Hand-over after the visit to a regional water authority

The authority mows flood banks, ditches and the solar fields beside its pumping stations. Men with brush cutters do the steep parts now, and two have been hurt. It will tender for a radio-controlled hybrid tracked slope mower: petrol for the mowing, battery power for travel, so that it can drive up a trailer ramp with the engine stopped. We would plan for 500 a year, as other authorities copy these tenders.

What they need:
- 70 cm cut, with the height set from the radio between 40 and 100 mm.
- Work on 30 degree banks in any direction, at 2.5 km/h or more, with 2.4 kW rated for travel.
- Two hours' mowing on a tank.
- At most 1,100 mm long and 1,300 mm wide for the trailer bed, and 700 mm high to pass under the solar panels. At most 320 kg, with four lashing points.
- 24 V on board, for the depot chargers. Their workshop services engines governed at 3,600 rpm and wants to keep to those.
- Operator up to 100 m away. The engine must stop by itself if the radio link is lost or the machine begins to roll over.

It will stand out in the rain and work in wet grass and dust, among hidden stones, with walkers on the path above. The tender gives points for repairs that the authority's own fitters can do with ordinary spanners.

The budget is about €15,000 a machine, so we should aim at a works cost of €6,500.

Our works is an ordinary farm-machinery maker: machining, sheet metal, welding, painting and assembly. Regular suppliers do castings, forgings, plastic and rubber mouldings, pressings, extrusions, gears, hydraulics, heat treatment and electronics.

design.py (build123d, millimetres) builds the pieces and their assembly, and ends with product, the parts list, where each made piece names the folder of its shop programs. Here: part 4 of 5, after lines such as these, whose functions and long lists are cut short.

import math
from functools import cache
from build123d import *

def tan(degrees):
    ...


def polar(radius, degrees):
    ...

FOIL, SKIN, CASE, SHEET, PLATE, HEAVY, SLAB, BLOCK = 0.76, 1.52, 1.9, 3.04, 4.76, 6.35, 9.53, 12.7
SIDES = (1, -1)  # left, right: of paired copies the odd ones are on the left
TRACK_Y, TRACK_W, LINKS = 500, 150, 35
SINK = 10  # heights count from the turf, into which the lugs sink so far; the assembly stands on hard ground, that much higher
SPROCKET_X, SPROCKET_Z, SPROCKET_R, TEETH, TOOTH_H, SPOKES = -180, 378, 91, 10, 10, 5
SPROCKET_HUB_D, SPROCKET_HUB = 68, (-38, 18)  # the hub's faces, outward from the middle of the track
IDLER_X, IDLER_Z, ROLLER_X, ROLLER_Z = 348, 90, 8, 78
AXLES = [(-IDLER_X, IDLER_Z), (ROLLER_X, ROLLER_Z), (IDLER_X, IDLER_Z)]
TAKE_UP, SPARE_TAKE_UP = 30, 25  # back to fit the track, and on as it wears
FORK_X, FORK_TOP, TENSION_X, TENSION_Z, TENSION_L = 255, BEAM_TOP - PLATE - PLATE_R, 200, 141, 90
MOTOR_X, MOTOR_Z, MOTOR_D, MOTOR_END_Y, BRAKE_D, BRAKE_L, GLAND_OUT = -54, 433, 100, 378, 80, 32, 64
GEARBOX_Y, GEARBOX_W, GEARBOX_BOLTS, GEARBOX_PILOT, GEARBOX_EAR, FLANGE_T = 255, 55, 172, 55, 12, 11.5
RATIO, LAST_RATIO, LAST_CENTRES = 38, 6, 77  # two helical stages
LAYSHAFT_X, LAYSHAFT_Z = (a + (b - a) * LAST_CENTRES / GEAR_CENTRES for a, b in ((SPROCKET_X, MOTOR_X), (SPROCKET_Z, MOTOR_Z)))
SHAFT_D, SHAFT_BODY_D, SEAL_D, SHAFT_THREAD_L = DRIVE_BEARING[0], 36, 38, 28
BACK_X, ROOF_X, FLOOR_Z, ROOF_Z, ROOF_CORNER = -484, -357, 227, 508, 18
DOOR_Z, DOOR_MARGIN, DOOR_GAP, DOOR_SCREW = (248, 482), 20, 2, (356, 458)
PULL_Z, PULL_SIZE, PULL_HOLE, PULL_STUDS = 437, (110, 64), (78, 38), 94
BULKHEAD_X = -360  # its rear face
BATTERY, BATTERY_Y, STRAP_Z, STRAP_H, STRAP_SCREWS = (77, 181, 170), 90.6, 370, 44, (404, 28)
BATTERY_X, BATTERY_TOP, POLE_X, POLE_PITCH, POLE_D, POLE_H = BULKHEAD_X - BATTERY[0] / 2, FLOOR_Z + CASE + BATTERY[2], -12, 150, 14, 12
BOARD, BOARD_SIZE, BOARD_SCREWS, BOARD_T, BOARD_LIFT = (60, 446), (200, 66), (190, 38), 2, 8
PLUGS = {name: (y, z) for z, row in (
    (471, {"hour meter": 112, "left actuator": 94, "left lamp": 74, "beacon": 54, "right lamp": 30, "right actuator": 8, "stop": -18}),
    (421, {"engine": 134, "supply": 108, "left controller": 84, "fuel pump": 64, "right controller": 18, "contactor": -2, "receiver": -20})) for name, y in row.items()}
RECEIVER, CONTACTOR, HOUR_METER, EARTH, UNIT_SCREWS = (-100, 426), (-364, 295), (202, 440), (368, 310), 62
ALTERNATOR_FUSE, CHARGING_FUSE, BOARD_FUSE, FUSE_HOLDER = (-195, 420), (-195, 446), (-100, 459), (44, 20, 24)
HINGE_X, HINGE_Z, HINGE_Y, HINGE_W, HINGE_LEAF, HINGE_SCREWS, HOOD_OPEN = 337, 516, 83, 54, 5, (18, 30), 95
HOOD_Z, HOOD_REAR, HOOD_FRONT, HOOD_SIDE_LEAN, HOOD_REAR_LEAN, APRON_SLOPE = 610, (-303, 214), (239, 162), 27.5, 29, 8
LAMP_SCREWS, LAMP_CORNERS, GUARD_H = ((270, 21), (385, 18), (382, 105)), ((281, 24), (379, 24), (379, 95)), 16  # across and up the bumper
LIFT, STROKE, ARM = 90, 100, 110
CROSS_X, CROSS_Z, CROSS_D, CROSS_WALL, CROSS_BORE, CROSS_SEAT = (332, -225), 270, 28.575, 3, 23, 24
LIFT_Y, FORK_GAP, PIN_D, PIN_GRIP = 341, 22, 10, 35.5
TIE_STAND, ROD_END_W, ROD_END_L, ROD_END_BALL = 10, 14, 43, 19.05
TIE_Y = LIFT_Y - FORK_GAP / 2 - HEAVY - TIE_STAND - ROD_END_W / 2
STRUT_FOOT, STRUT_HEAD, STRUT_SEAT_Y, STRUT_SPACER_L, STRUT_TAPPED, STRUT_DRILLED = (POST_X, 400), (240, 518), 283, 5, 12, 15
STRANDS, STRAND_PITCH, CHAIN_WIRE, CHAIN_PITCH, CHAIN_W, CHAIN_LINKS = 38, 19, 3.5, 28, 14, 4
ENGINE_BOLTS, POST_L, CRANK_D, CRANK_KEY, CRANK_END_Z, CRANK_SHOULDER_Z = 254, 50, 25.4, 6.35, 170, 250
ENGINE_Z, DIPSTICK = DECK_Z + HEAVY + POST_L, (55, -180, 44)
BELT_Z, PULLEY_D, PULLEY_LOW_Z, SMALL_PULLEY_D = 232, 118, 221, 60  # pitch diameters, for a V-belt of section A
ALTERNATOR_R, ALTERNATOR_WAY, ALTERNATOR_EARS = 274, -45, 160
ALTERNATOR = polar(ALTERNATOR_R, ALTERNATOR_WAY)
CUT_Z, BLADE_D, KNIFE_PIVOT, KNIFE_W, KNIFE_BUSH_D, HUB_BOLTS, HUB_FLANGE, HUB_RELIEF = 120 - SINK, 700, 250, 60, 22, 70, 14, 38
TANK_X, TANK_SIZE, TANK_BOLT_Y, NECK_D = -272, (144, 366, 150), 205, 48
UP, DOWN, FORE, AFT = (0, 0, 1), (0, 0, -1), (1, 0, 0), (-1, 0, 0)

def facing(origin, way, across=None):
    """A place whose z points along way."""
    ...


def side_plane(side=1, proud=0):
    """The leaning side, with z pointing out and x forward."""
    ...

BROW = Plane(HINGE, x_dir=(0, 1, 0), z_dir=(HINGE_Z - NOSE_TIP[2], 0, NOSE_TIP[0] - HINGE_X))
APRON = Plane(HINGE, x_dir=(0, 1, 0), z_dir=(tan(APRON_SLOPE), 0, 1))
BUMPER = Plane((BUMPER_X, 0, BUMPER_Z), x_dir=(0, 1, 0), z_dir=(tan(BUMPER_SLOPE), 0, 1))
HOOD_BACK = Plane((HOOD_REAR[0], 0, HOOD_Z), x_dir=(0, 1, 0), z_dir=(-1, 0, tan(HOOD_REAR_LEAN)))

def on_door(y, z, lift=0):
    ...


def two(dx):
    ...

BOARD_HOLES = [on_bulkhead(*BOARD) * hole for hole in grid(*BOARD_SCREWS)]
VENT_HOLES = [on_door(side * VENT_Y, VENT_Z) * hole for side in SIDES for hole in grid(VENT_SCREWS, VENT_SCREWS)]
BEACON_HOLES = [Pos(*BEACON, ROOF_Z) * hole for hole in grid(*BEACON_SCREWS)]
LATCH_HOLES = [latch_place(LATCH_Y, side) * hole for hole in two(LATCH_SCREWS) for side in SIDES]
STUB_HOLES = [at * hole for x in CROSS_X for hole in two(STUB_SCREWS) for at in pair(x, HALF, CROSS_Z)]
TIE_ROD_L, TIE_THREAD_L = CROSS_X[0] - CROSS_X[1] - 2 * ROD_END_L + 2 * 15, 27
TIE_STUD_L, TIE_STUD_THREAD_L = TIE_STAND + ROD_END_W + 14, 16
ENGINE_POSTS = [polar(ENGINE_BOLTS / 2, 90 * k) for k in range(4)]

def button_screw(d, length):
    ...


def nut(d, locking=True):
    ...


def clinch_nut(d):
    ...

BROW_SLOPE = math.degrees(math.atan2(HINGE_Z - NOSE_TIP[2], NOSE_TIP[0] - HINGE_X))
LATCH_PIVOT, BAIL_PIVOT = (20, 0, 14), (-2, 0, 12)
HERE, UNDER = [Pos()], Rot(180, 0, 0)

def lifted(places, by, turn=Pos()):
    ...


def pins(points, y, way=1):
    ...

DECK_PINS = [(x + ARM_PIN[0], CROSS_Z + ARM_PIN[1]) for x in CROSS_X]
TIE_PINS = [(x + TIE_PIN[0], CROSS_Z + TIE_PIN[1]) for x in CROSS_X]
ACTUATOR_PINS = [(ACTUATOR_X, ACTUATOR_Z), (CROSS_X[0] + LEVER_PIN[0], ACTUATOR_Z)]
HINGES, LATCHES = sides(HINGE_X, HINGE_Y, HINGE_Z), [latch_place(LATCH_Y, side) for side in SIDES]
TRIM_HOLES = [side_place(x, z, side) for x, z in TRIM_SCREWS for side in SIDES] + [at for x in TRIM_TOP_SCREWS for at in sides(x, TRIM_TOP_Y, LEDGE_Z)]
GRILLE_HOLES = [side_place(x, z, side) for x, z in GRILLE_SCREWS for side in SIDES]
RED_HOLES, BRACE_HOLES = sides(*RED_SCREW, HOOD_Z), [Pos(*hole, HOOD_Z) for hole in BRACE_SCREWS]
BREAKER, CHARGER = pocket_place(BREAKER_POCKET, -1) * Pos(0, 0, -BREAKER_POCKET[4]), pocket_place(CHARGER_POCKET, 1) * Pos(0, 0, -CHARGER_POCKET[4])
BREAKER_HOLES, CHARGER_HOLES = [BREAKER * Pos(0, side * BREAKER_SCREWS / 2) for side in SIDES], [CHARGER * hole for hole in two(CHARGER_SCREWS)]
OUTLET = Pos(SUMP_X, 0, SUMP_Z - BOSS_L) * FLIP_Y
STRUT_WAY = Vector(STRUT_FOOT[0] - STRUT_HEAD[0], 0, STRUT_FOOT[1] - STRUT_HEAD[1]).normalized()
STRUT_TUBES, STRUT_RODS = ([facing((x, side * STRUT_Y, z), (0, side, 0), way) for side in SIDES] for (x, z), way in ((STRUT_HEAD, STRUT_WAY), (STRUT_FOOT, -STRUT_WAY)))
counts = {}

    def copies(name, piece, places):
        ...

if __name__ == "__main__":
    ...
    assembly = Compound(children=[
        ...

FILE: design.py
        *copies("Board screw", button_screw(3, 6), lifted(BOARD_HOLES, BOARD_LIFT + BOARD_T)),  # Board screw
        *copies("Pull nut", nut(4), [on_door(0, PULL_Z, -CASE) * hole * UNDER for hole in two(PULL_STUDS)]),  # Pull nut
        *copies("Trim nut", clinch_nut(5), lifted(TRIM_HOLES, -SKIN, UNDER) + lifted(RED_HOLES, -2 * SKIN, UNDER)),  # Trim nut
        *copies("Panel nut", clinch_nut(4), lifted(GRILLE_HOLES + LATCH_HOLES + BREAKER_HOLES + CHARGER_HOLES, -SKIN, UNDER) + lifted(BEACON_HOLES + VENT_HOLES, -CASE, UNDER)),  # Panel nut
    ])

    S235, S355, DC01, C45, TURNING = "mild steel S235", "structural steel S355", "steel DC01", "steel C45", "free-cutting steel 11SMnPb30"
    GREY, RED, BLACK, ZINC = "#565b64 paint", "#d3122a paint", "#141416 paint", "zinc steel"
    GEARMOTOR = "brushless motor 24 V 1200 W 3000 rpm with Hall encoder, spring brake 6 N m and two-stage helical gearbox 38:1"
    ACTUATOR = "electric linear actuator 24 V, 1500 N, 6 mm/s, stroke 100, with potentiometer and end switches"
    PETROL_ENGINE = "four-stroke petrol motor, vertical shaft, 452 cc 9.2 kW 3600 rpm, with magneto, 24 V electric start, and shielded silencer with spark arrester"
    DYNAMO, ROD_END = "alternator 28 V 1500 W with regulator and pulley", "rod end M10 female, DIN ISO 12240-4 K"
    MAIN_BREAKER, FLASHER = "DC circuit breaker 175 A with clear cover", "amber LED beacon 24 V 3 W with cage"
    EMERGENCY_STOP = "emergency stop button 22 mm, 40 mm head, twist release, with guard"
    STOP_HINGE, TOGGLE_LATCH = "stop hinge 54 mm, 100 degrees, tapped M5", "toggle latch with U-bolt, 1600 N"
    WHEEL_6204, DRIVE_6006 = "BEARING 6204-RS C4, sealed side out", "deep groove ball bearing 6006-2RS, 30 x 55 x 13"
    GAS_SPRING = "gas spring with eyes 6/15, stroke 150, length 365, 100 N"
    PITCH = {3: 0.5, 4: 0.7, 5: 0.8, 6: 1, 8: 1.25, 10: 1.5, 12: 1.75, 16: 2}

    def made(name, material, finish, **more):
        return name, {"folder": name.lower().replace(" ", "_"), "material": material, "finish": finish, **more}

    def bought(name, sold_as, material, finish, grams, **more):
        return name, {"bought": sold_as, "material": material, "finish": finish, "grams": grams, **more}

    def standard(name, size):
        return name, {"bought": size, **({"finish": ZINC} if size.startswith("ISO") else {})}

    def tapped(d, start, end, pitch=None):
        return {"male": False, "d": d, "pitch": pitch or PITCH[d], "from": list(start), "to": list(end)}

    def threaded(d, start, end, pitch=None):
        return {**tapped(d, start, end, pitch), "male": True}

    def leaf_threads(slope, way):
        return [tapped(5, *((Rot(0, slope, 0) * Pos(way * HINGE_SCREWS[0], side * HINGE_SCREWS[1] / 2, z)).position for z in (-SKIN, -SKIN - HINGE_LEAF))) for side in SIDES]

    pieces = dict([
        made("Side plate left", S235, GREY),
        made("Side plate right", S235, GREY),
        made("Track beam left", S355, GREY),
        made("Track beam right", S355, GREY),
        made("Inner rail", S355, GREY),
        made("Tall gusset", S355, GREY),
        made("Short gusset", S355, GREY),
        made("Tension lug", S235, GREY, threads=[tapped(10, (-BLOCK / 2, 0, TENSION_Z), (BLOCK / 2, 0, TENSION_Z))]),
        made("Axle tube", S355, GREY),
        made("Gearbox flange", S235, GREY),
        made("Front tube", S355, GREY),
        made("Rear tube", S355, GREY),
        made("Front leg", S235, GREY),
        made("Rear leg", S235, GREY),
        made("Doubler", S235, GREY),
        made("Actuator post", S235, GREY),
        made("Actuator ear", S235, GREY),
        made("Bumper", S235, GREY),
        made("Tie down", S235, GREY),
        made("Cabinet", DC01, GREY),
        made("Bulkhead", S235, GREY),
        made("Breaker pocket", DC01, GREY),
        made("Charger pocket", DC01, GREY),
        made("Door seat", S235, GREY),
        made("Lintel", DC01, GREY),
        made("Nose", DC01, GREY),
        made("Flank left", DC01, GREY),
        made("Flank right", DC01, GREY),
        made("Shoulder left", DC01, GREY),
        made("Shoulder right", DC01, GREY),
        made("Cable eye", S235, GREY),
        made("Trim left", DC01, RED),
        made("Trim right", DC01, RED),
        made("Catch", S235, RED),
        made("Grille left", DC01, BLACK),
        made("Grille right", DC01, BLACK),
        made("Cowl ring", S235, BLACK),
        made("Cowl face", DC01, BLACK),
        made("Hood", DC01, GREY),
        made("Hood apron", DC01, GREY),
        made("Hood front", DC01, RED),
        made("Hood brace", S235, BLACK),
        made("Strut lug", S235, GREY),
        made("Hood rib", S235, GREY),
        made("Door", DC01, GREY),
        made("Door tongue", DC01, GREY),
        made("Door rib", DC01, GREY),
        made("Rating plate", "aluminium 5052-H32", "aluminium"),
        made("Guard base", DC01, BLACK),
        made("Lamp guard left", DC01, BLACK),
        made("Lamp guard right", DC01, BLACK),
        made("Battery strap", S235, BLACK),
        made("Control board", "FR4", "green plastic"),
        made("Drive shaft", C45, "blackened steel", threads=[threaded(16, (0, 0, TRACK_Y + SPROCKET_HUB[1] + 3), (0, 0, TRACK_Y + SPROCKET_HUB[1] - 1 + SHAFT_THREAD_L))]),
        made("Seal sleeve", TURNING, ZINC),
        made("Sprocket", "ductile iron", BLACK),
        made("Idler", C45, BLACK),
        made("Roller", C45, BLACK),
        made("Wheel pin", C45, ZINC),
        made("Grease spacer", TURNING, ZINC),
        made("Wheel spacer", TURNING, ZINC),
        made("Fork spacer", TURNING, ZINC),
        made("Fork leg", S235, ZINC),
        made("Fork back", S235, ZINC),
        made("Skid", S355, BLACK),
        made("Skid spacer", TURNING, ZINC),
        made("Cross shaft", S355, BLACK),
        made("Front crank", S235, BLACK),
        made("Rear crank", S235, BLACK),
        made("Stub pin", C45, GREY),
        made("Pivot pin", C45, ZINC),
        made("Tie rod", TURNING, ZINC, threads=[*(threaded(10, (0, 0, side * TIE_ROD_L / 2), (0, 0, side * (TIE_ROD_L / 2 - TIE_THREAD_L))) for side in SIDES)]),
        made("Tie stud", S355, BLACK, threads=[threaded(10, (0, 0, TIE_STUD_L - TIE_STUD_THREAD_L), (0, 0, TIE_STUD_L))]),
        made("Deck", S235, BLACK),
        made("Deck rib", S235, BLACK),
        made("Tail pipe", "stainless steel 304", "stainless steel"),
        made("Tail flange", "stainless steel 304", "stainless steel"),
        made("Engine plate", S235, BLACK),
        made("Pulley fence", DC01, BLACK),
        made("Belt cover", DC01, BLACK),
        made("Alternator fence", S235, ZINC),
        made("Alternator post", S235, ZINC),
        made("Draw lug", S235, BLACK),
        made("Deck lug", S235, BLACK),
        made("Engine post", TURNING, ZINC),
        made("Curtain rod", S235, ZINC),
        made("Engine pulley", C45, ZINC),
        made("Blade hub", C45, ZINC),
        made("Blade washer", "alloy steel 42CrMo4", "blackened steel"),
        made("Carrier", S355, ZINC),
        made("Knife", "alloy steel 42CrMo4", "blackened steel"),
        made("Knife bush", "alloy steel 42CrMo4", "blackened steel"),
        made("Tank bottom", DC01, BLACK),
        made("Tank top", DC01, BLACK),
        made("Tank end", DC01, BLACK),
        made("Tank foot", S235, BLACK),
        made("Filler neck", S235, BLACK, threads=[threaded(NECK_D, (0, 0, 14), (0, 0, 28), 2)]),
        made("Sump", DC01, BLACK),
        made("Sump end", DC01, BLACK),
        made("Outlet boss", S235, BLACK),
        bought("Track", "rubber track 150 x 60 x 35 with steel cores and cords", "rubber", "#303134 rubber", 14500),
        bought("Gearbox left", GEARMOTOR, "aluminium", "aluminium", 3400),
        bought("Gearbox right", GEARMOTOR, "aluminium", "aluminium", 3400),
        bought("Gearbox output", GEARMOTOR, "steel", "steel", 1600),
        bought("Gearbox layshaft", GEARMOTOR, "steel", "steel", 730),
        bought("Gearbox pinion", GEARMOTOR, "steel", "steel", 120),
        bought("Motor stator", GEARMOTOR, "aluminium", BLACK, 3400),
        bought("Motor rotor", GEARMOTOR, "steel", "steel", 1700),
        bought("Motor brake", GEARMOTOR, "steel", BLACK, 900),
        bought("Actuator housing", ACTUATOR, "aluminium", "aluminium", 750),
        bought("Actuator rod", ACTUATOR, "stainless steel", "chrome", 280),
        bought("Engine block", PETROL_ENGINE, "aluminium", "aluminium", 17000, threads=[*(tapped(10, (*post, 0), (*post, 24)) for post in ENGINE_POSTS)]),
        bought("Engine cowling", PETROL_ENGINE, "PP", "black plastic", 4000),
        bought("Engine silencer", PETROL_ENGINE, "steel", "blackened steel", 2200),
        bought("Engine dipstick", PETROL_ENGINE, "PA6", "yellow plastic", 100),
        bought("Engine crankshaft", PETROL_ENGINE, "steel", "blackened steel", 9700, threads=[tapped(11.11, (0, 0, CRANK_END_Z - ENGINE_Z), (0, 0, CRANK_END_Z - ENGINE_Z + 32), 1.27)]),
        bought("Alternator", DYNAMO, "aluminium", "aluminium", 3100),
        bought("Alternator rotor", DYNAMO, "steel", ZINC, 2100),
        bought("V belt", "raw-edge cogged belt, section AX, datum length 830", "rubber", "black rubber", 90),
        bought("Chain strand", "link chain DIN5685-C 3.5 x 28, 4 links, zinc-plated", "steel", ZINC, 24),
        bought("Eye bolt", "eye bolt DIN 444 M5x20", "steel", ZINC, 6, threads=[threaded(5, (0, 0, 6), (0, 0, 20))]),
        bought("Rod clip", "push-on retaining washer for a 5 mm rod", "spring steel", ZINC, 0.5),
        bought("Rod end", ROD_END, "steel", ZINC, 62, threads=[tapped(10, (ROD_END_L, 0, 0), (ROD_END_L - 20, 0, 0))]),
        bought("Rod end ball", ROD_END, "steel", "steel", 14),
        bought("Shaft bush", "flanged wrapped bronze bush 20x23x21.5", "bronze", "bronze", 20),
        bought("Lug bush", "wrapped bronze bush 10x12x15", "bronze", "bronze", 4),
        bought("Wheel bearing inner", WHEEL_6204, "steel", "steel", 28),
        bought("Wheel bearing outer", WHEEL_6204, "steel", "steel", 78),
        bought("Drive bearing inner", DRIVE_6006, "steel", "steel", 38),
        bought("Drive bearing outer", DRIVE_6006, "steel", "steel", 78),
        bought("Circlip", "internal circlip DIN 472 55x2", "spring steel", "blackened steel", 8, flexible=True),
        bought("Shaft seal", "shaft seal DIN 3760 38x55x7 NBR", "rubber NBR", "black rubber", 15),
        bought("Drive key", "parallel key DIN 6885 A 8x7x50", "steel", "steel", 21),
        bought("Crank key", "square key 6.35 x 66", "steel", "steel", 20),
        bought("Grease nipple", "grease nipple DIN 71412 A M6", "steel", ZINC, 3, threads=[threaded(6, (0, 0, 0), (0, 0, -5.5))]),
        standard("Pin clip", "DIN6799 8"),
        bought("Fuel cap", "vented fuel cap M48x2 with roll-over valve", "PA6", "black plastic", 40, threads=[tapped(NECK_D, (0, 0, 0), (0, 0, 14), 2)]),
        bought("Fuel outlet", "fuel outlet M10 with strainer and thread sealant", "brass", "brass", 35, threads=[threaded(10, (0, 0, 0), (0, 0, -10))]),
        bought("Fuel pump", "electric fuel pump 24 V 1 A, with positive shut-off", "steel", ZINC, 300),
        bought("Battery", "sealed lead battery 12 V 22 Ah", "lead", "black plastic", 6800),
        bought("Battery pad", "self-adhesive EPDM foam strip 12 x 6, 70 long", "foam", "black rubber", 0.8),
        bought("Controller", "brushless motor controller 24 V, 60 A, 130 A peak, with brake output", "aluminium", "aluminium", 900),
        bought("Receiver", "radio receiver 2.4 GHz, 5 V, serial output, with aerial socket", "ABS", "black plastic", 60),
        bought("Contactor", "contactor 300 A, coil 24 V 0.3 A with suppressor", "PA6", "grey plastic", 420),
        bought("Hour meter", "hour meter 24 V", "ABS", "black plastic", 50),
        bought("Charging fuse", "blade fuse 15 A 32 V in a holder with lid", "PA6", "black plastic", 25),
        bought("Alternator fuse", "bolt-down fuse 80 A 32 V in a holder with lid", "PA6", "black plastic", 40),
        bought("Board fuse", "blade fuse 15 A 32 V in a holder with studs and lid", "PA6", "black plastic", 35),
        bought("Breaker", MAIN_BREAKER, "PA6", "#5f7896 plastic", 300),
        bought("Breaker cover", MAIN_BREAKER, "PC", "clear", 25),
        bought("Charging socket", "charging socket 24 V 10 A with cap", "PA6", "black plastic", 40),
        bought("Beacon base", FLASHER, "aluminium", "aluminium", 110),
        bought("Beacon lens", FLASHER, "PC", "#ffa010 plastic", 70),
        bought("Beacon cage", FLASHER, "steel", "chrome", 50),
        bought("Stop guard", EMERGENCY_STOP, "PA6", "#ffd400 plastic", 25),
        bought("Stop body", EMERGENCY_STOP, "PA6", "chrome", 14, threads=[threaded(22, (0, 0, 0), (0, 0, -16), 1.5)]),
        bought("Stop head", EMERGENCY_STOP, "PA6", "red plastic", 14),
        bought("Stop contacts", "contact block 2 NC with fixing ring, for a 22 mm button", "PA6", "grey plastic", 32, threads=[tapped(22, (0, 0, 0), (0, 0, 14), 1.5)]),
        bought("Antenna", "puck antenna 2.4 GHz, M12 stud", "ASA", "black plastic", 45, threads=[threaded(12, (0, 0, 0), (0, 0, -12), 1)]),
        bought("Antenna nut", "panel nut M12x1", "brass", "brass", 5, threads=[tapped(12, (0, 0, 0), (0, 0, 4), 1)]),
        bought("Vent", "louvre vent plate 128 x 128", "steel", BLACK, 150),
        bought("Vent filter", "open-cell filter foam 98 x 112 x 6, with adhesive rim", "foam", "black rubber", 2),
        bought("Door seal", "self-adhesive EPDM foam strip 10 x 9, 691 long", "foam", "black rubber", 9),
        bought("Rivet", "blind rivet 3 x 6, dome, aluminium, grip 1.5 to 3.5", "aluminium", "aluminium", 0.3, set=True),
        bought("Door pull", "recessed pull 110 x 64 with two M4 studs", "stainless steel", "stainless steel", 90, threads=[*(threaded(4, (side * PULL_STUDS / 2, 0, 0), (side * PULL_STUDS / 2, 0, -9)) for side in SIDES)]),
        bought("Lamp left", "LED lamp 24 V 9 W, left", "aluminium", "chrome", 140, threads=[*(tapped(4, (u, v, -SHEET), (u, v, -SHEET - 7)) for u, v in LAMP_SCREWS)]),
        bought("Lamp right", "LED lamp 24 V 9 W, right", "aluminium", "chrome", 140, threads=[*(tapped(4, (u, -v, -SHEET), (u, -v, -SHEET - 7)) for u, v in LAMP_SCREWS)]),
        bought("Hinge fixed", STOP_HINGE, "stainless steel", "stainless steel", 45, threads=leaf_threads(BROW_SLOPE, 1)),
        bought("Hinge moving", STOP_HINGE, "stainless steel", "stainless steel", 40, threads=leaf_threads(APRON_SLOPE, -1)),
        bought("Latch base", TOGGLE_LATCH, "stainless steel", "stainless steel", 25),
        bought("Latch lever", TOGGLE_LATCH, "stainless steel", "stainless steel", 20),
        bought("Latch grip", TOGGLE_LATCH, "PVC", "red plastic", 5),
        bought("Latch bail", TOGGLE_LATCH, "stainless steel", "stainless steel", 20),
        bought("Strut tube", GAS_SPRING, "steel", BLACK, 95),
        bought("Strut rod", GAS_SPRING, "steel", "chrome", 45),
        bought("Strut screw", "shoulder screw 6 x 12, M5, ISO 7379, 12.9, with thread lock", "steel", "blackened steel", 6.3, threads=[threaded(5, (0, 0, -2.4), (0, 0, -9.5))]),
        bought("Strut spacer", "nylon spacer 12 x 6.2 x 5", "PA6", "white plastic", 0.5),
        bought("Grommet", "push-fit rubber grommet for a 28 mm hole, 28 x 19, 5 mm panel", "rubber", "black rubber", 5),
        bought("Board standoff", "male-female hexagon standoff M3 x 8", "brass", "brass", 2, threads=[threaded(3, (0, 0, 0), (0, 0, -5)), tapped(3, (0, 0, BOARD_LIFT), (0, 0, 1.5))]),
        standard("Axle washer", "ISO7089 M12"),
        standard("Axle bolt", "ISO4017 M12x25 with thread lock"),
        standard("Washer", "ISO7089 M10"),
        standard("Skid bolt", "ISO4017 M10x80"),
        standard("Lock nut", "ISO7040 M10"),
        standard("Tension screw", "ISO4017 M10x90"),
        standard("Jam nut", "ISO4032 M10"),
        standard("Gearbox bolt", "ISO4017 M8x25 with thread lock"),
        bought("Sprocket washer", "washer DIN 7349 M16", "steel", ZINC, 48),
        standard("Sprocket nut", "ISO7040 M16"),
        standard("Engine bolt", "ISO4017 M10x80 with thread lock"),
        bought("Alternator bolt", "carriage bolt M10 x 100, DIN 603, class 8.8, fully threaded", "steel", ZINC, 62, threads=[threaded(10, (0, 0, -8), (0, 0, -100))]),
        standard("Hub bolt", "ISO4017 M10x25 with thread lock"),
        bought("Blade bolt", "hexagon bolt 7/16-20 x 3 1/4, grade 8, thread lock", "steel", ZINC, 74, threads=[threaded(11.11, (0, 0, -50), (0, 0, -82.5), 1.27)]),
        standard("Knife bolt", "ISO4017 M12x45"),
        bought("Knife washer", "washer DIN 7349 M12", "steel", ZINC, 27),
        standard("Knife nut", "ISO7040 M12"),
        standard("Tail screw", "ISO4017 M6x12 with high-temperature thread lock"),
        standard("Tail nut", "CLINCH M6"),
        standard("Earth screw", "ISO4017 M6x12 with nylon patch"),
        standard("Curtain nut", "ISO7040 M5"),
        standard("Tank bolt", "ISO4017 M6x12 with thread lock"),
        standard("Cap screw", "ISO7380 M6x12 with thread lock"),
        standard("Door screw", "ISO7380 M6x8 with nylon patch"),
        standard("Trim screw", "ISO7380 M5x6 with thread lock"),
        standard("Front screw", "ISO7380 M5x6 with thread lock"),
        standard("Brace screw", "ISO7380 M5x8 with thread lock"),
        standard("Hinge screw", "ISO7380 M5x8 with thread lock"),
        standard("Strap screw", "ISO7380 M4x8 with thread lock"),
        standard("Grille screw", "ISO7380 M4x6 with thread lock"),
        standard("Lamp screw", "ISO7380 M4x12 with thread lock"),
        standard("Vent screw", "ISO7380 M4x6 with thread lock"),
        standard("Latch screw", "ISO7380 M4x6 with thread lock"),
        standard("Beacon screw", "ISO7380 M4x12 with nylon patch"),
        standard("Unit screw", "ISO7380 M4x8 with nylon patch"),
        standard("Breaker screw", "ISO7380 M4x10 with nylon patch"),
        standard("Socket screw", "ISO7380 M4x8 with nylon patch"),
        standard("Guard screw", "ISO7380 M4x6 with thread lock"),
        standard("Board screw", "ISO7380 M3x6 with thread lock"),
        standard("Pull nut", "ISO10511 M4"),
        standard("Trim nut", "CLINCH M5"),
        standard("Panel nut", "CLINCH M4"),
    ])

    def of(name, *numbers):
        """Those copies of a piece, or all of them."""
        return [f"{name}-{k}" for k in numbers or range(1, counts[name] + 1)]

    def all_of(*names):
        return [copy for name in names for copy in of(name)]

    def one_side(k, *names):
        """The left (1) or right (2) copies of paired pieces."""
        return [copy for name in names for copy in of(name)[k - 1::2]]

    def join(kind, base, others):
        return [[other, base, kind] for other in others]

    def put(copies, way=None, travel=60, **more):
        step = {"put": [copies] if isinstance(copies, str) else copies, **more}
        return {**step, "from": list(way), "travel": travel} if way else step

    def each(copies, places, travel=30, way=1):
        """Each copy goes in along its own z."""
        return [put(copy, (at * Pos(0, 0, way)).position - at.position, travel) for copy, at in zip(copies, places)]

    def group(name, steps, way=None, travel=150, **more):
        return [{"group": name, "steps": steps}, put("@" + name, way, travel, **more)]

    def spot(point):
        """A point of the machine as it stands on hard ground."""
        return list(Vector(point) + Vector(0, 0, SINK))

    def joint(kind, name, on, moves, at, axis, **more):
        return {"name": name, "type": kind, "on": on, "moves": moves, "at": spot(at), "axis": list(axis), **more}

    def hinge(name, on, moves, at, axis=(0, 1, 0), **more):
        return joint("hinge", name, on, moves, at, axis, **more)

    def loop(first, second, at):
        return {"between": [first, second], "at": spot(at), "axis": [0, 1, 0]}

    HANDS = ((1, "left", 1), (2, "right", -1))
    WHEELS = ("rear idler", "roller", "front idler")
    SHAFTS = ("front shaft", "rear shaft")
    BACKED_OFF = -360 * TAKE_UP / PITCH[10]  # a tension screw, turned back to fit the track
    UNLATCHED = {"left latch": 70, "right latch": 70}
    head_open = Vector(HINGE_X, 0, HINGE_Z) + Vector(STRUT_HEAD[0] - HINGE_X, 0, STRUT_HEAD[1] - HINGE_Z).rotate(Axis.Y, HOOD_OPEN)
    STRUT_TRAVEL = math.dist(STRUT_FOOT, (head_open.X, head_open.Z)) - math.dist(STRUT_FOOT, STRUT_HEAD)  # from 223 to 365, of the spring's 215 to 365

    def wheel_copy(n, k):
        return (f"Idler-{k}", f"Roller-{k}", f"Idler-{k + 2}")[n]

    def wheel_spacers(n, k):
        return of("Fork spacer", k, k + 2) if n == 2 else of("Wheel spacer", 2 * n + k, 4 + 2 * n + k)

    # Bodies, and the joints between them
    bodies = {
        "frame": ["Side plate left-1"],
        "deck": all_of("Deck", "Engine plate", "Deck lug", "Lug bush", "Engine post", "Engine bolt", "Alternator bolt", "Engine block", "Engine cowling", "Engine silencer", "Engine dipstick",
                       "Alternator", "V belt", "Pulley fence", "Belt cover", "Alternator fence", "Guard screw", "Curtain rod", "Chain strand", "Eye bolt", "Rod clip", "Curtain nut",
                       "Deck rib", "Alternator post", "Draw lug", "Tail pipe", "Tail flange", "Tail screw", "Tail nut") + of("Washer")[8:] + of("Lock nut")[12:],
        "cutter": all_of("Engine crankshaft", "Crank key", "Engine pulley", "Blade hub", "Carrier", "Hub bolt", "Blade bolt", "Blade washer", "Knife bush", "Knife bolt", "Knife washer", "Knife nut"),
        "alternator rotor": of("Alternator rotor"),
        "hood": all_of("Hood", "Hood apron", "Hood front", "Hood brace", "Front screw", "Brace screw", "Strut lug", "Hood rib", "Hinge moving", "Latch base", "Latch screw")
                + of("Strut screw", 1, 2) + of("Strut spacer", 1, 2) + of("Hinge screw", 5, 6, 7, 8) + of("Trim nut", 9, 10) + of("Panel nut", 7, 8, 9, 10),
    }
    for n, (name, crank) in enumerate(zip(SHAFTS, ("Front crank", "Rear crank"))):
        both = (2 * n + 1, 2 * n + 2)
        bodies[name] = [f"Cross shaft-{n + 1}", *of(crank), *(copy for piece in ("Shaft bush", "Tie stud", "Rod end ball", "Pivot pin", "Pin clip") for copy in of(piece, *both)),
                        *of("Lock nut", *(8 + k for k in both))]
    bodies["front shaft"] += of("Pivot pin", 7, 8) + of("Pin clip", 7, 8)
    joints = [
        hinge("front shaft", "frame", "front shaft", (CROSS_X[0], 0, CROSS_Z)),
        hinge("rear shaft", "frame", "rear shaft", (CROSS_X[1], 0, CROSS_Z)),
        hinge("deck pivot", "front shaft", "deck", (DECK_PINS[0][0], 0, DECK_PINS[0][1])),
        hinge("cutter", "deck", "cutter", (0, 0, ENGINE_Z), UP),
        hinge("alternator", "deck", "alternator rotor", (*ALTERNATOR, BELT_Z), UP),
        hinge("hood", "frame", "hood", (HINGE_X, 0, HINGE_Z), range=[0, HOOD_OPEN], after=UNLATCHED, holds_by=["Strut rod-1", "Strut tube-1"]),
    ]
    loops = [loop("deck", "rear shaft", (DECK_PINS[1][0], 0, DECK_PINS[1][1]))]
    couples = [{"follows": "alternator", "drive": "cutter", "between": ["Alternator rotor-1", "Engine pulley-1"], "belt": "V belt-1"}]
    drives = [{"joint": "cutter", "by": ["Engine block-1", "Engine crankshaft-1"], "rated": 24, "peak": 28, "speed": 3600 * 6},
              # the lift is one axis, listed with one of its two actuators, which run in step; their brake is the self-locking lead screw
              {"joint": "left lift", "by": ["Actuator housing-1", "Actuator rod-1"], "rated": 1500, "peak": 1500, "speed": 6, "brake": True}]
    stops = [{"joint": "hood", "at": 0, "between": ["Hood-1", "Shoulder left-1"]}, {"joint": "hood", "at": HOOD_OPEN, "between": ["Strut tube-1", "Strut rod-1"]}]
    followers = []
    for k, hand, side in HANDS:
        y = side * TRACK_Y
        bodies[f"{hand} sprocket"] = one_side(k, "Sprocket", "Drive shaft", "Drive key", "Seal sleeve", "Sprocket washer", "Sprocket nut", "Gearbox output", "Drive bearing inner")
        bodies[f"{hand} rotor"] = one_side(k, "Motor rotor", "Gearbox pinion")
        joints += [hinge(f"{hand} track", "frame", f"{hand} sprocket", (SPROCKET_X, y, SPROCKET_Z)), hinge(f"{hand} motor", "frame", f"{hand} rotor", (MOTOR_X, side * GEARBOX_Y, MOTOR_Z))]
        bodies[f"{hand} layshaft"] = of("Gearbox layshaft", k)
        joints.append(hinge(f"{hand} layshaft", "frame", f"{hand} layshaft", (LAYSHAFT_X, side * GEARBOX_Y, LAYSHAFT_Z)))
        couples += [{"follows": f"{hand} layshaft", "drive": f"{hand} track", "ratio": -LAST_RATIO, "between": [f"Gearbox layshaft-{k}", f"Gearbox output-{k}"], "unit": True},
                    {"follows": f"{hand} motor", "drive": f"{hand} layshaft", "ratio": -RATIO / LAST_RATIO, "between": [f"Gearbox pinion-{k}", f"Gearbox layshaft-{k}"], "unit": True}]
        drives.append({"joint": f"{hand} track", "by": [f"Motor stator-{k}", f"Motor rotor-{k}"], "rated": 130, "peak": 260, "speed": 470, "brake": True})
        bodies[f"{hand} fork"] = one_side(k, "Fork back", "Fork leg", "Fork spacer") + of("Wheel bearing inner", 4 + k, 10 + k)
        bodies[f"{hand} fork"] += [f"{name}-{4 + k}" for name in ("Wheel pin", "Grease spacer", "Axle washer", "Axle bolt", "Grease nipple")]
        bodies[f"{hand} tension screw"], bodies[f"{hand} jam nut"] = of("Tension screw", k), of("Jam nut", k)
        joints += [joint("slide", f"{hand} take-up", "frame", f"{hand} fork", (IDLER_X, y, IDLER_Z), FORE, range=[-TAKE_UP, SPARE_TAKE_UP],
                         after={f"{hand} tension": BACKED_OFF}, holds_by=[f"Axle washer-{4 + k}", f"Track beam {hand}-1"]),
                   joint("screw", f"{hand} tension", "frame", f"{hand} tension screw", (TENSION_X, y, TENSION_Z), FORE, pitch=PITCH[10], range=[BACKED_OFF, 0],
                         after={f"{hand} jam nut": -360}, holds_by=[f"Jam nut-{k}", f"Tension lug-{k}"]),
                   joint("screw", f"{hand} jam nut", f"{hand} tension screw", f"{hand} jam nut", (TENSION_X, y, TENSION_Z), FORE, pitch=PITCH[10], range=[-360, 0])]
        stops += [{"joint": f"{hand} take-up", "at": end, "between": [f"Wheel pin-{4 + k}", f"Inner rail-{k}"]} for end in (-TAKE_UP, SPARE_TAKE_UP)]
        for n, (name, (x, z)) in enumerate(zip(WHEELS, AXLES)):
            bodies[f"{hand} {name}"] = [wheel_copy(n, k), *of("Wheel bearing outer", 2 * n + k, 6 + 2 * n + k)]
            joints.append(hinge(f"{hand} {name}", f"{hand} fork" if n == 2 else "frame", f"{hand} {name}", (x, y, z)))
            couples.append({"follows": f"{hand} {name}", "drive": f"{hand} track", "between": [wheel_copy(n, k), f"Sprocket-{k}"], "belt": f"Track-{k}"})
        bodies[f"{hand} actuator"], bodies[f"{hand} actuator rod"] = of("Actuator housing", k), of("Actuator rod", k)
        bodies[f"{hand} tie rod"] = one_side(k, "Tie rod", "Rod end") + of("Jam nut", k + 2, k + 4)
        anchor, eye = ((x, side * LIFT_Y, z) for x, z in ACTUATOR_PINS)
        front, rear = ((x, side * TIE_Y, z) for x, z in TIE_PINS)
        joints += [hinge(f"{hand} actuator pivot", "frame", f"{hand} actuator", anchor), hinge(f"{hand} tie rod", "front shaft", f"{hand} tie rod", front),
                   joint("slide", f"{hand} lift", f"{hand} actuator", f"{hand} actuator rod", eye, FORE, range=[-STROKE, 0])]
        loops += [loop(f"{hand} actuator rod", "front shaft", eye), loop(f"{hand} tie rod", "rear shaft", rear)]
        bodies[f"{hand} strut"], bodies[f"{hand} strut rod"] = of("Strut tube", k), of("Strut rod", k)
        head, foot = STRUT_TUBES[k - 1].position, STRUT_RODS[k - 1].position
        joints += [hinge(f"{hand} strut pivot", "hood", f"{hand} strut", head),
                   joint("slide", f"{hand} strut", f"{hand} strut", f"{hand} strut rod", foot, STRUT_WAY, range=[0, STRUT_TRAVEL], after=UNLATCHED)]
        loops.append(loop(f"{hand} strut rod", "frame", foot))
        bodies[f"knife {k}"] = of("Knife", k)
        joints.append(hinge(f"knife {k}", "cutter", f"knife {k}", (side * KNIFE_PIVOT, 0, CUT_Z), UP, holds_by="load"))
        latch = LATCHES[k - 1]
        across = (latch * Pos(0, 1, 0)).position - latch.position
        bodies[f"{hand} latch lever"], bodies[f"{hand} latch bail"] = one_side(k, "Latch lever", "Latch grip"), of("Latch bail", k)
        joints += [hinge(f"{hand} latch", "hood", f"{hand} latch lever", (latch * Pos(*LATCH_PIVOT)).position, across, range=[0, 70], holds_by=[f"Latch bail-{k}", f"Catch-{k}"]),  # past centre
                   hinge(f"{hand} bail", f"{hand} latch lever", f"{hand} latch bail", (latch * Pos(*BAIL_PIVOT)).position, across, range=[-120, 10])]
        followers.append({"joint": f"{hand} bail", "between": [f"Latch bail-{k}", f"Catch-{k}", f"Trim {hand}-1", "Hood-1"], "toward": 1})

    # MIG welds; panel seams are stitched and ground
    joins = join("weld", "Cabinet-1", all_of("Bulkhead", "Breaker pocket", "Charger pocket", "Door seat", "Lintel")) + join("weld", "Bumper-1", of("Nose")) + join("weld", "Lintel-1", of("Door seat"))
    joins += join("weld", "Hood-1", all_of("Hood apron", "Strut lug")) + join("weld", "Door-1", all_of("Door tongue", "Door rib")) + join("weld", "Deck-1", all_of("Engine plate", "Deck lug", "Deck rib"))
    joins += join("weld", "Hood rib-1", all_of("Hood", "Hood apron", "Strut lug"))
    joins += join("weld", "Alternator fence-1", of("Alternator post")) + join("weld", "Tail pipe-1", of("Tail flange")) + join("press", "Deck-1", of("Tail nut"))
    joins += join("glue", "Lintel-1", of("Door seal")) + join("glue", "Door-1", of("Vent filter")) + join("weld", "Sump-1", all_of("Sump end", "Outlet boss"))
    joins += join("weld", "Engine plate-1", of("Draw lug")) + join("weld", "Bulkhead-1", of("Doubler")) + join("weld", "Rear tube-1", all_of("Rear leg", "Gearbox flange"))
    joins += join("weld", "Front tube-1", of("Front leg")) + join("weld", "Cabinet-1", of("Doubler", 3, 4)) + join("glue", "Battery strap-1", of("Battery pad"))
    joins += join("weld", "Cross shaft-1", of("Front crank")) + join("weld", "Cross shaft-2", of("Rear crank"))
    joins += [[stud, crank, "weld"] for stud, crank in zip(of("Tie stud"), of("Front crank", 3, 4) + of("Rear crank", 3, 4))]
    joins += join("weld", "Tank bottom-1", all_of("Tank top", "Tank end", "Tank foot", "Sump", "Sump end")) + join("weld", "Tank top-1", all_of("Tank end", "Filler neck"))
    joins += join("press", "Hood front-1", of("Trim nut", 9, 10)) + join("press", "Hood-1", of("Panel nut", 7, 8, 9, 10)) + join("press", "Door-1", of("Panel nut")[18:])
    joins += join("press", "Breaker pocket-1", of("Panel nut", 11, 12)) + join("press", "Charger pocket-1", of("Panel nut", 13, 14)) + join("press", "Cabinet-1", of("Panel nut")[14:18])
    joins += [[bush, lug, "press"] for bush, lug in zip(of("Lug bush"), of("Deck lug"))]
    for k, hand, side in HANDS:
        plate, beam, shoulder = (f"{name} {hand}-1" for name in ("Side plate", "Track beam", "Shoulder"))
        joins += join("weld", plate, [beam, f"Flank {hand}-1", *all_of("Front tube", "Rear tube", "Bumper", "Cabinet"), f"Tie down-{k + 2}", f"Doubler-{k}",
                                      *one_side(k, "Tall gusset", "Short gusset", "Front leg", "Rear leg", "Axle tube", "Actuator post")])
        joins += join("weld", beam, one_side(k, "Inner rail", "Tall gusset", "Short gusset", "Tension lug")) + join("weld", f"Axle tube-{k}", of("Gearbox flange", k))
        joins += join("weld", f"Actuator post-{k}", one_side(k, "Actuator ear")) + join("weld", f"Fork back-{k}", one_side(k, "Fork leg"))
        joins += join("weld", "Cabinet-1", [f"Tie down-{k}", shoulder]) + join("weld", "Nose-1", [f"Flank {hand}-1", shoulder]) + join("weld", shoulder, [f"Flank {hand}-1", *one_side(k, "Cable eye")])
        joins += join("weld", f"Trim {hand}-1", of("Catch", k)) + join("weld", f"Cowl ring-{k}", [f"Grille {hand}-1", f"Cowl face-{k}"]) + join("weld", f"Guard base-{k}", [f"Lamp guard {hand}-1"])
        joins += join("press", shoulder, one_side(k, "Trim nut")[:4]) + join("press", f"Grille {hand}-1", one_side(k, "Panel nut")[:3])
        joins += join("press", f"Axle tube-{k}", one_side(k, "Shaft seal")) + join("press", f"Cross shaft-{k}", of("Shaft bush", 2 * k - 1, 2 * k))
        joins += join("linked", f"Curtain rod-{k}", of("Chain strand")[(k - 1) * STRANDS:k * STRANDS]) + join("press", f"Curtain rod-{k}", of("Rod clip", 2 * k - 1, 2 * k))
        for n in range(3):
            joins += join("press", wheel_copy(n, k), of("Wheel bearing outer", 2 * n + k, 6 + 2 * n + k))

    # Order of assembly
    def side_frame(k, hand, side):
        out, inward = (0, side, 0), (0, -side, 0)
        return [put(f"Side plate {hand}-1"),
                *group(f"{hand} beam", [put(f"Track beam {hand}-1"), put(f"Inner rail-{k}", DOWN), put(f"Tension lug-{k}", UP)], out),
                put(one_side(k, "Tall gusset", "Short gusset"), out), put(f"Tie down-{k + 2}", out), put([*one_side(k, "Front leg", "Rear leg"), f"Doubler-{k}"], inward),
                *group(f"{hand} axle", [put(f"Axle tube-{k}"), put(f"Gearbox flange-{k}", inward)], inward, 250),
                *group(f"{hand} post", [put(f"Actuator post-{k}"), *(put(ear, FORE) for ear in one_side(k, "Actuator ear"))], inward)]

    def track_gear(k, hand, side):
        out, inward = (0, side, 0), (0, -side, 0)
        steps = group(f"{hand} gearmotor", [put([f"Gearbox {hand}-1", *one_side(k, "Gearbox output", "Gearbox layshaft", "Gearbox pinion", "Motor stator", "Motor rotor", "Motor brake")])], inward, 170)
        steps += [put(one_side(k, "Gearbox bolt"), inward, 80), *group(f"{hand} drive shaft", [put(f"Drive shaft-{k}"), put(f"Drive key-{k}", FORE, 20)], out, 300),
                  put(one_side(k, "Drive bearing inner", "Drive bearing outer"), out, 100), put(f"Circlip-{k}", out, 90), put(f"Seal sleeve-{k}", out, 90), put(f"Shaft seal-{k}", out, 90),
                  put(f"Drive key-{k + 2}", FORE, 20), put(f"Sprocket-{k}", out, 80), put(f"Sprocket washer-{k}", out), put(f"Sprocket nut-{k}", out)]
        steps += group(f"{hand} fork", [put(f"Fork back-{k}"), put(one_side(k, "Fork leg"), FORE)], DOWN)
        for n, name in enumerate(WHEELS):
            at = 2 * n + k
            steps += group(f"{hand} {name}", [put(wheel_copy(n, k)), put(of("Wheel bearing inner", at) + of("Wheel bearing outer", at), out), put(f"Grease spacer-{at}", inward),
                                              put(of("Wheel bearing inner", at + 6) + of("Wheel bearing outer", at + 6), inward)], DOWN)
            steps += [put(wheel_spacers(n, k), DOWN), put(f"Wheel pin-{at}", inward, 65), put(f"Axle washer-{at}", out), put(f"Axle bolt-{at}", out), put(f"Grease nipple-{at}", inward, 15)]
        return steps + [put(one_side(k, "Skid"), DOWN, 80), put(one_side(k, "Skid spacer"), DOWN), put(one_side(k, "Washer")[:4], out), put(one_side(k, "Skid bolt"), out, 90), put(one_side(k, "Lock nut")[:4], inward, 25)]

    def side_panels(k, hand, side):
        out = side_plane(side).z_dir
        grille = [put(f"Grille {hand}-1"), put(f"Cowl ring-{k}", (0, side, 0)), put(f"Cowl face-{k}", (0, side, 0)), put(one_side(k, "Panel nut")[:3], -out, 10)]
        trim = [put(f"Trim {hand}-1"), put(f"Catch-{k}", HOOD_BACK.z_dir), *group(f"{hand} grille", grille, (0, -side, 0)), put(one_side(k, "Grille screw"), out, 15)]
        return [*group(f"{hand} trim", trim, path=[[0, side * 32, 0], [0, 0, 250]]), put(one_side(k, "Trim screw")[:2], out, 15), put(one_side(k, "Trim screw")[2:], UP, 15)]

    def lamp(k, hand, side):
        guard = [put(f"Guard base-{k}"), put(f"Lamp guard {hand}-1", BUMPER.z_dir)]
        return [put(f"Lamp {hand}-1", path=[list(BUMPER.z_dir * -12), [0, -side * 200, 0], list(BUMPER.y_dir * 140), [-160, 0, 0], [0, 0, 300]]),
                *group(f"{hand} lamp guard", guard, BUMPER.z_dir), put(one_side(k, "Lamp screw"), BUMPER.z_dir, 15)]

    def tie_rod(k, hand, side):
        rod = [put(f"Tie rod-{k}"), put(f"Jam nut-{k + 2}", FORE), put(f"Jam nut-{k + 4}", AFT), put([f"Rod end-{k}", f"Rod end ball-{k}"], FORE), put([f"Rod end-{k + 2}", f"Rod end ball-{k + 2}"], AFT)]
        return [*group(f"{hand} tie rod", rod, path=[[0, -side * 30, 0], [10, 0, -32], [0, -side * 180, 0], [-20, 0, 138], [-90, 0, 60], [0, 0, 150]]),
                *(put(nut, path=[[0, -side * 16, 0], [10, 0, -28], [0, -side * 150, 0], [back, 0, 30], [0, 0, 300]]) for nut, back in zip(of("Lock nut", 8 + k, 10 + k), (-110, 0)))]

    def curtain(k):
        rod, way = f"Curtain rod-{k}", FORE if k == 1 else AFT
        hung = of("Chain strand")[(k - 1) * STRANDS:k * STRANDS] + of("Eye bolt")[5 * k - 5:5 * k]
        return [*group(f"curtain {k}", [put(rod), put(hung, along=rod), *each(of("Rod clip", 2 * k - 1, 2 * k), [facing((0, 0, 0), (0, side * way[0], 0)) for side in SIDES])], path=[[-25 * way[0], 0, 0], [0, 0, -60]]), put(of("Curtain nut")[5 * k - 5:5 * k], way, 15)]

    cabinet = [put("Cabinet-1"), put(of("Door seat"), FORE, 160), put("Lintel-1", FORE, 160), put(of("Panel nut")[14:18], DOWN, 10), put(of("Doubler", 3, 4), FORE, 130)]
    for name, nuts, side in (("Breaker pocket", (11, 12), -1), ("Charger pocket", (13, 14), 1)):
        cabinet += group(name.lower(), [put(f"{name}-1"), put(of("Panel nut", *nuts), -side_plane(side).z_dir, 10)], -side_plane(side).z_dir, 60)
    cabinet += [put("Bulkhead-1", FORE)] + [put(f"Tie down-{k}", (0, side, 0)) for k, _, side in HANDS]

    order = group("left side", side_frame(*HANDS[0])) + [put("Front tube-1", (0, -1, 0)), put("Rear tube-1", AFT, 100), put("Bumper-1", (0, -1, 0))]
    order += group("right side", side_frame(*HANDS[1]), (0, -1, 0), 250)
    order += group("cabinet", cabinet, AFT) + [put("Nose-1", FORE, 200)]
    for k, hand, side in HANDS:
        shoulder = [put(f"Shoulder {hand}-1"), put(one_side(k, "Cable eye"), DOWN), *each(one_side(k, "Trim nut")[:4], TRIM_HOLES[k - 1::2], 10, -1)]
        order += [put(f"Flank {hand}-1", (0, side, 0)), *group(f"{hand} shoulder", shoulder, (0, side, 0.2), 120)]
    for hand in HANDS:
        order += lamp(*hand)
    for n, (name, crank) in enumerate(zip(SHAFTS, ("Front crank", "Rear crank"))):
        steps = [put(f"Cross shaft-{n + 1}")] + [put(f"{crank}-{k + inner}", (0, side, 0), 120) for inner in (2, 0) for k, _, side in HANDS]
        steps += [step for k, _, side in HANDS for step in (put(f"Tie stud-{2 * n + k}", (0, -side, 0)), put(f"Shaft bush-{2 * n + k}", (0, side, 0)))]
        order += group(name, steps, path=[[-100 if n == 0 else 0, 0, -1], [0, 0, -300]])
    order += each(of("Stub pin"), pins([(x, CROSS_Z) for x in CROSS_X], 0), 35) + each(of("Cap screw"), STUB_HOLES, 15)
    for k, hand, side in HANDS:
        order += tie_rod(k, hand, side)
        order += [put(one_side(k, "Actuator housing", "Actuator rod"), path=[[0, 0, 36], [0, -side * 150, 0], [-150, 0, 0], [0, 0, 250]]),
                  put(of("Pivot pin", 4 + k, 6 + k), path=[[0, -side * 100, 0], [-120, 0, 0], [0, 0, 250]]), put(of("Pin clip", 4 + k, 6 + k), AFT, 15)]
    for hand in HANDS:
        order += track_gear(*hand)
    along, across_belt = (Vector(polar(1, ALTERNATOR_WAY + turn)) for turn in (0, 90))
    slide = [put("Alternator fence-1"), put("Alternator post-1", across_belt), put("Alternator post-2", -across_belt), put("Alternator bolt-3", -along, 110)]
    deck = [put("Deck-1"), put(of("Deck rib"), DOWN, 120), put(all_of("Engine plate", "Deck lug", "Tail nut"), UP), put("Draw lug-1", UP), put(of("Lug bush"), (0, 1, 0), 25), *curtain(1), *curtain(2),
            *group("alternator slide", slide, path=[list(along * -70), [0, 0, 100]]), put("Washer-15", along, 70), put("Lock nut-15", along, 70),
            put(all_of("Alternator", "Alternator rotor"), UP), put(of("Alternator bolt", 1, 2), DOWN, 110), put(of("Washer", 13, 14), UP, 30), put(of("Lock nut", 13, 14), UP, 30), put(of("Engine post"), UP)]
    deck += group("engine", [put(all_of("Engine block", "Engine cowling", "Engine silencer", "Engine dipstick", "Engine crankshaft")), put("Crank key-1", FORE, 20), put("Engine pulley-1", DOWN, 90)], UP, 120)
    deck += [put(of("Washer")[8:12], DOWN), put(of("Engine bolt"), DOWN, 90), *group("tail pipe", [put("Tail pipe-1"), put("Tail flange-1", UP, 110)], DOWN), put(of("Tail screw"), DOWN, 15),
             put("V belt-1", in_place="wound"),  # endless: it comes up through the deck, round the crankshaft's end, and is laid over both pulleys
             put("Pulley fence-1", (*polar(1, ALTERNATOR_WAY + 180), 0), 280), *(put(cover, (*polar(1, ALTERNATOR_WAY + turn), 0), 250) for cover, turn in zip(of("Belt cover"), (90, -90))),
             put(of("Guard screw", 1, 2), path=[[0, 0, 12], [*polar(150, ALTERNATOR_WAY + 180), 0]]), put(of("Guard screw", 3, 4), path=[[0, 0, 12], [*polar(200, ALTERNATOR_WAY + 90), 0]]),
             put(of("Guard screw", 5, 6), UP, 15)]
    blade = [put("Carrier-1"), put("Blade hub-1", UP), put(of("Hub bolt"), DOWN), put(of("Knife"), DOWN), put(of("Knife bush"), DOWN), put(of("Knife bolt"), DOWN), put(of("Knife washer"), UP), put(of("Knife nut"), UP)]
    deck += group("blade", blade, DOWN) + [put("Blade washer-1", DOWN), put("Blade bolt-1", DOWN, 90)]
    tank = [put("Tank bottom-1"), put(all_of("Tank foot", "Sump"), DOWN), put(all_of("Sump end", "Outlet boss"), DOWN), put("Tank top-1", UP), put("Filler neck-1", UP), put("Tank end-1", (0, 1, 0)), put("Tank end-2", (0, -1, 0)), put("Fuel outlet-1", DOWN)]
    order += [put("Fuel pump-1", FORE), put(of("Unit screw")[-2:], FORE, 15), *group("tank", tank, UP, 250), put(of("Tank bolt"), UP, 20), put("Fuel cap-1", UP)]
    for hand in HANDS:
        order += side_panels(*hand)
    order += group("deck", deck, DOWN, 500)
    for k, hand, side in HANDS:
        order += [put(f"Pivot pin-{k}", path=[[0, side * 40, 0], [0, 0, -40], [-140, 0, 0], [0, -side * 110, 0], [0, 0, 350]]),
                  put(f"Pivot pin-{k + 2}", path=[[0, -side * 100, 0], [0, 0, 300]]), put(of("Pin clip", k, k + 2), AFT, 12),
                  put(f"Track-{k}", in_place="wound"),  # endless: it is levered over the wheels while the front idler is drawn back
                  *group(f"{hand} tensioner", [put(f"Tension screw-{k}"), put(f"Jam nut-{k}", FORE, 80)], AFT, 60)]
    order += [put(of("Grommet"), AFT, 15), put("Beacon base-1", UP), put(of("Beacon screw"), UP, 15), put("Beacon lens-1", UP), put("Beacon cage-1", UP, 80),
              put(all_of("Stop guard", "Stop body", "Stop head"), UP), put("Stop contacts-1", path=[[0, 0, -38], [-150, 0, 0]]),
              put("Antenna-1", UP), put("Antenna nut-1", path=[[0, 0, -38], [-150, 0, 0]]),
              put(all_of("Breaker", "Breaker cover"), side_plane(-1).z_dir, 70), put(of("Breaker screw"), side_plane(-1).z_dir, 15),
              put("Charging socket-1", side_plane(1).z_dir), put(of("Socket screw"), side_plane(1).z_dir, 15),
              put("Contactor-1", path=[[-5, 0, 0], [0, 20, 0], [-130, 0, 0]]),
              put(all_of("Controller", "Receiver", "Hour meter", "Charging fuse", "Alternator fuse", "Board fuse"), AFT, 130), put(of("Unit screw")[:-2] + of("Earth screw"), AFT, 15),
              put(of("Board standoff"), AFT, 15), put("Control board-1", path=[[-30, 0, 0], [0, 0, -12], [-110, 0, 0]]), put(of("Board screw"), AFT, 10),
              *(put(battery, path=[[-32, 0, 0], [0, 0, 20], [-120, 0, 0]]) for battery in of("Battery")),
              *group("strap", [put("Battery strap-1"), put(of("Battery pad"), FORE, 100)], AFT, 130), put(of("Strap screw"), AFT, 15), put("Door seal-1", AFT, 20)]
    door = [put("Door-1"), put(all_of("Door tongue", "Door rib"), FORE), put(of("Panel nut")[18:], FORE, 10), put(all_of("Vent", "Door pull", "Rating plate"), AFT),
            put(all_of("Vent screw", "Rivet"), AFT, 15), put(all_of("Pull nut", "Vent filter"), FORE, 15)]
    order += group("door", door, (-0.26, 0, 0.97), 30, turn={"at": spot((BACK_X + CASE, 0, DOOR_Z[0])), "axis": [0, -1, 0], "angle": 15}) + [put(of("Door screw"), AFT, 15)]
    red_front = [put("Hood front-1"), put(of("Trim nut", 9, 10), DOWN, 10)]
    hood = [put("Hood-1"), put("Hood apron-1", DOWN), put(of("Strut lug"), DOWN), put("Hood rib-1", DOWN), put(of("Panel nut", 7, 8, 9, 10), -HOOD_BACK.z_dir, 10),
            *group("red front", red_front, FORE, 120), put("Hood brace-1", DOWN), put(all_of("Front screw", "Brace screw"), UP, 15)]
    for k, _, side in HANDS:
        hood += [put(f"Strut spacer-{k}", DOWN, 30), put(one_side(k, "Strut tube", "Strut rod"), DOWN, 150), put(f"Strut screw-{k}", (0, -side, 0), 25)]
    order += [put(all_of("Hinge fixed", "Hinge moving"), path=[[-4, 0, -6], [-60, 0, 0]]), put(of("Hinge screw", 1, 2, 3, 4), BROW.z_dir, 15), *group("hood", hood, UP), put(of("Hinge screw", 5, 6, 7, 8), APRON.z_dir, 15)]
    for k, _, side in HANDS:  # the springs' feet are screwed on while the hood stands open, not shut as drawn
        order += [put(f"Strut spacer-{k + 2}", path=[[-30, 0, 0], [0, 0, -120], [0, side * 108, 0], [0, 0, -300]]),
                  put(f"Strut screw-{k + 2}", path=[[0, -side * 30, 0], [-30, 0, 0], [0, 0, -120], [0, side * 139, 0], [0, 0, -300]])]
    order += [put(one_side(k, "Latch base", "Latch lever", "Latch grip", "Latch bail"), path=[[0, side * 6, 0], list(HOOD_BACK.z_dir * 40)]) for k, _, side in HANDS] + [put(of("Latch screw"), HOOD_BACK.z_dir, 15)]

    # Supply rails and what hangs on them
    #   battery:      two 12 V 22 Ah in series; the alternator (28 V, 55 A, fused 80 A) and the charging socket (10 A, fused 15 A) feed its pole, ahead of the breaker;
    #                 its minus is bonded to the engine and to the frame
    #   24 V main:    through the 175 A breaker, which switches every load off, to the contactor (25 mm2), the starter (60 A, 16 mm2) and the control board (fused 15 A, and 10 A on it)
    #   24 V drives:  contactor (300 A) to both motor controllers (60 A each, 130 A peak; 25 mm2)
    #   track motors: three phases of 10 mm2, Hall encoder and spring brake from each controller, in one sleeve; speed and direction come from the board
    #   lift:         each actuator (2 A) on its own bridge on the board, its potentiometer on an analogue input, in one five-core cable
    #   24 V run:     through the stop button and the board's run relay, to the contactor's coil, the fuel pump with hour meter, and the start relay, which feeds the starter's solenoid;
    #                 the run relay earths the magneto when it drops: at the stop button, the breaker, a lost radio link, or a tilt of 45 degrees sideways or 38 fore and aft
    #   switched 24 V from the board: lamps, beacon
    #   5 V, 1 A:     converter on the board, for receiver, throttle servo, controller chip and tilt sensor
    # The leads end in lugs under rubber boots and in keyed plugs, cable ties relieve them behind each grommet, putty seals them in the cabinet's grommets and under the beacon,
    # and the fuel hoses have clips; none of these is drawn
    def run(body, d, corners):
        """Straights between the corners, and a bend of up to four diameters at each."""
        corners = [Vector(corner) for corner in corners]
        legs = [b - a for a, b in zip(corners, corners[1:])]
        ways, points = [leg.normalized() for leg in legs], [(corners[0], legs[0].normalized())]
        for corner, u, v, before, after in zip(corners[1:], ways, ways[1:], legs, legs[1:]):
            back = min(4 * d * tan(u.get_angle(v) / 2), (corner - points[-1][0]).length - 1, after.length - 1)
            crown = corner + (v - u).normalized() * back * tan(u.get_angle(v) / 4)
            points += [(corner - u * back, u), *[(crown, (u + v).normalized())] * (u.get_angle(v) > 45), (corner + v * back, v)]
        return [[body, spot(point), list(way)] for point, way in points + [(corners[-1], ways[-1])]]

    def cable(d, corners, onto=None, on_from=(), finish="black rubber", start="frame"):
        """What goes onto a moving body hangs in a free bight between the two runs; the leads to the deck slacken as it sinks."""
        return {"d": d, "finish": finish, "through": run(start, d, corners) + (run(onto, d, on_from) if onto else [])}

    def plug(name, lane, shift=0):
        """From a socket on the board, straight back to a lane behind it."""
        y, z = PLUGS[name]
        return [(BULKHEAD_X - BOARD_LIFT - BOARD_T, y + shift, z), (lane, y + shift, z)]

    def stud(unit, *point, lead=20):
        """Into the back of a unit in a pocket."""
        return [(unit * Pos(*point) * Pos(0, 0, -lead)).position, (unit * Pos(*point)).position]

    def fuse(holder, end):
        """The terminal of a fuse holder that is nearer its source (end 1) or its load (end -1)."""
        return BULKHEAD_X - FUSE_HOLDER[2], holder[0] + 12 * end * math.copysign(1, -outer_pole - holder[0]), holder[1]

    PLUS, pole_x, pole_z = "red rubber", BATTERY_X + POLE_X, BATTERY_TOP + POLE_H / 2
    inner_pole, outer_pole = BATTERY_Y - POLE_PITCH / 2 - POLE_D / 2, BATTERY_Y + POLE_PITCH / 2 + POLE_D / 2
    plus_pole, barb = (pole_x + 3, POLE_D / 2 - outer_pole - 3, BATTERY_TOP + POLE_H), (OUTLET * Pos(0, -24, 9)).position
    cables = [
        cable(9, [(pole_x, inner_pole, pole_z), (pole_x, -inner_pole, pole_z)]),  # battery link
        cable(9, [(pole_x, -outer_pole, pole_z), (pole_x, -195, pole_z), (-423, -260, pole_z + 3), *stud(BREAKER, -9, 2, -26)], finish=PLUS),  # battery to breaker
        cable(9, [(BREAKER * Pos(-18, 22, -14)).position, (-458, -346, 440), (-458, -350, 292), (-422, -350, 292)], finish=PLUS),  # breaker to contactor
        cable(9, [(-408, -372, 319), (-408, -372, 348), (-408, -333, 348)], finish=PLUS),  # contactor to right controller
        cable(9, [(-422, -380, 310), (-464, -380, 310), (-464, -368, 245), (-460, 310, 245), (-392, 310, 240), (-392, 310, 271)], finish=PLUS),  # and to the left one, behind the door's sill
        cable(9, [(pole_x, outer_pole, pole_z), (pole_x, 205, pole_z), (-400, 204, 335), (-400, 237, 335)]),  # battery to left controller
        cable(9, [(-392, 262, 271), (-392, 262, 235), (-472, 262, 235), (-472, -262, 235), (-392, -262, 235), (-392, -262, 271)]),  # on to the right one
        cable(8, [(-422, -346, 279), (-449, -346, 279), (-446, -202, 286.5), (-310, -202, 286.5), (-265, -190, 303), (-235, -187, 305)],
              "deck", [(-120, -187, 355), (-78, -187, 355), (-78, -152, 355)], PLUS),  # starter
        cable(8, [(-404, 237, 285), (-404, 211.3, 285), (-310, 211.3, 285), (-255, 208, 296), (-215, 205, 296), (-180, 188, 296)],
              "deck", [(-70, 165, 347), (-30, 165, 347), (-30, 127.5, 347)]),  # engine earth
        cable(8, [(-404, 333, EARTH[1]), (-404, *EARTH), (BULKHEAD_X - 4, *EARTH)]),  # frame earth
        cable(7, [plus_pole, fuse(ALTERNATOR_FUSE, 1)], finish=PLUS),
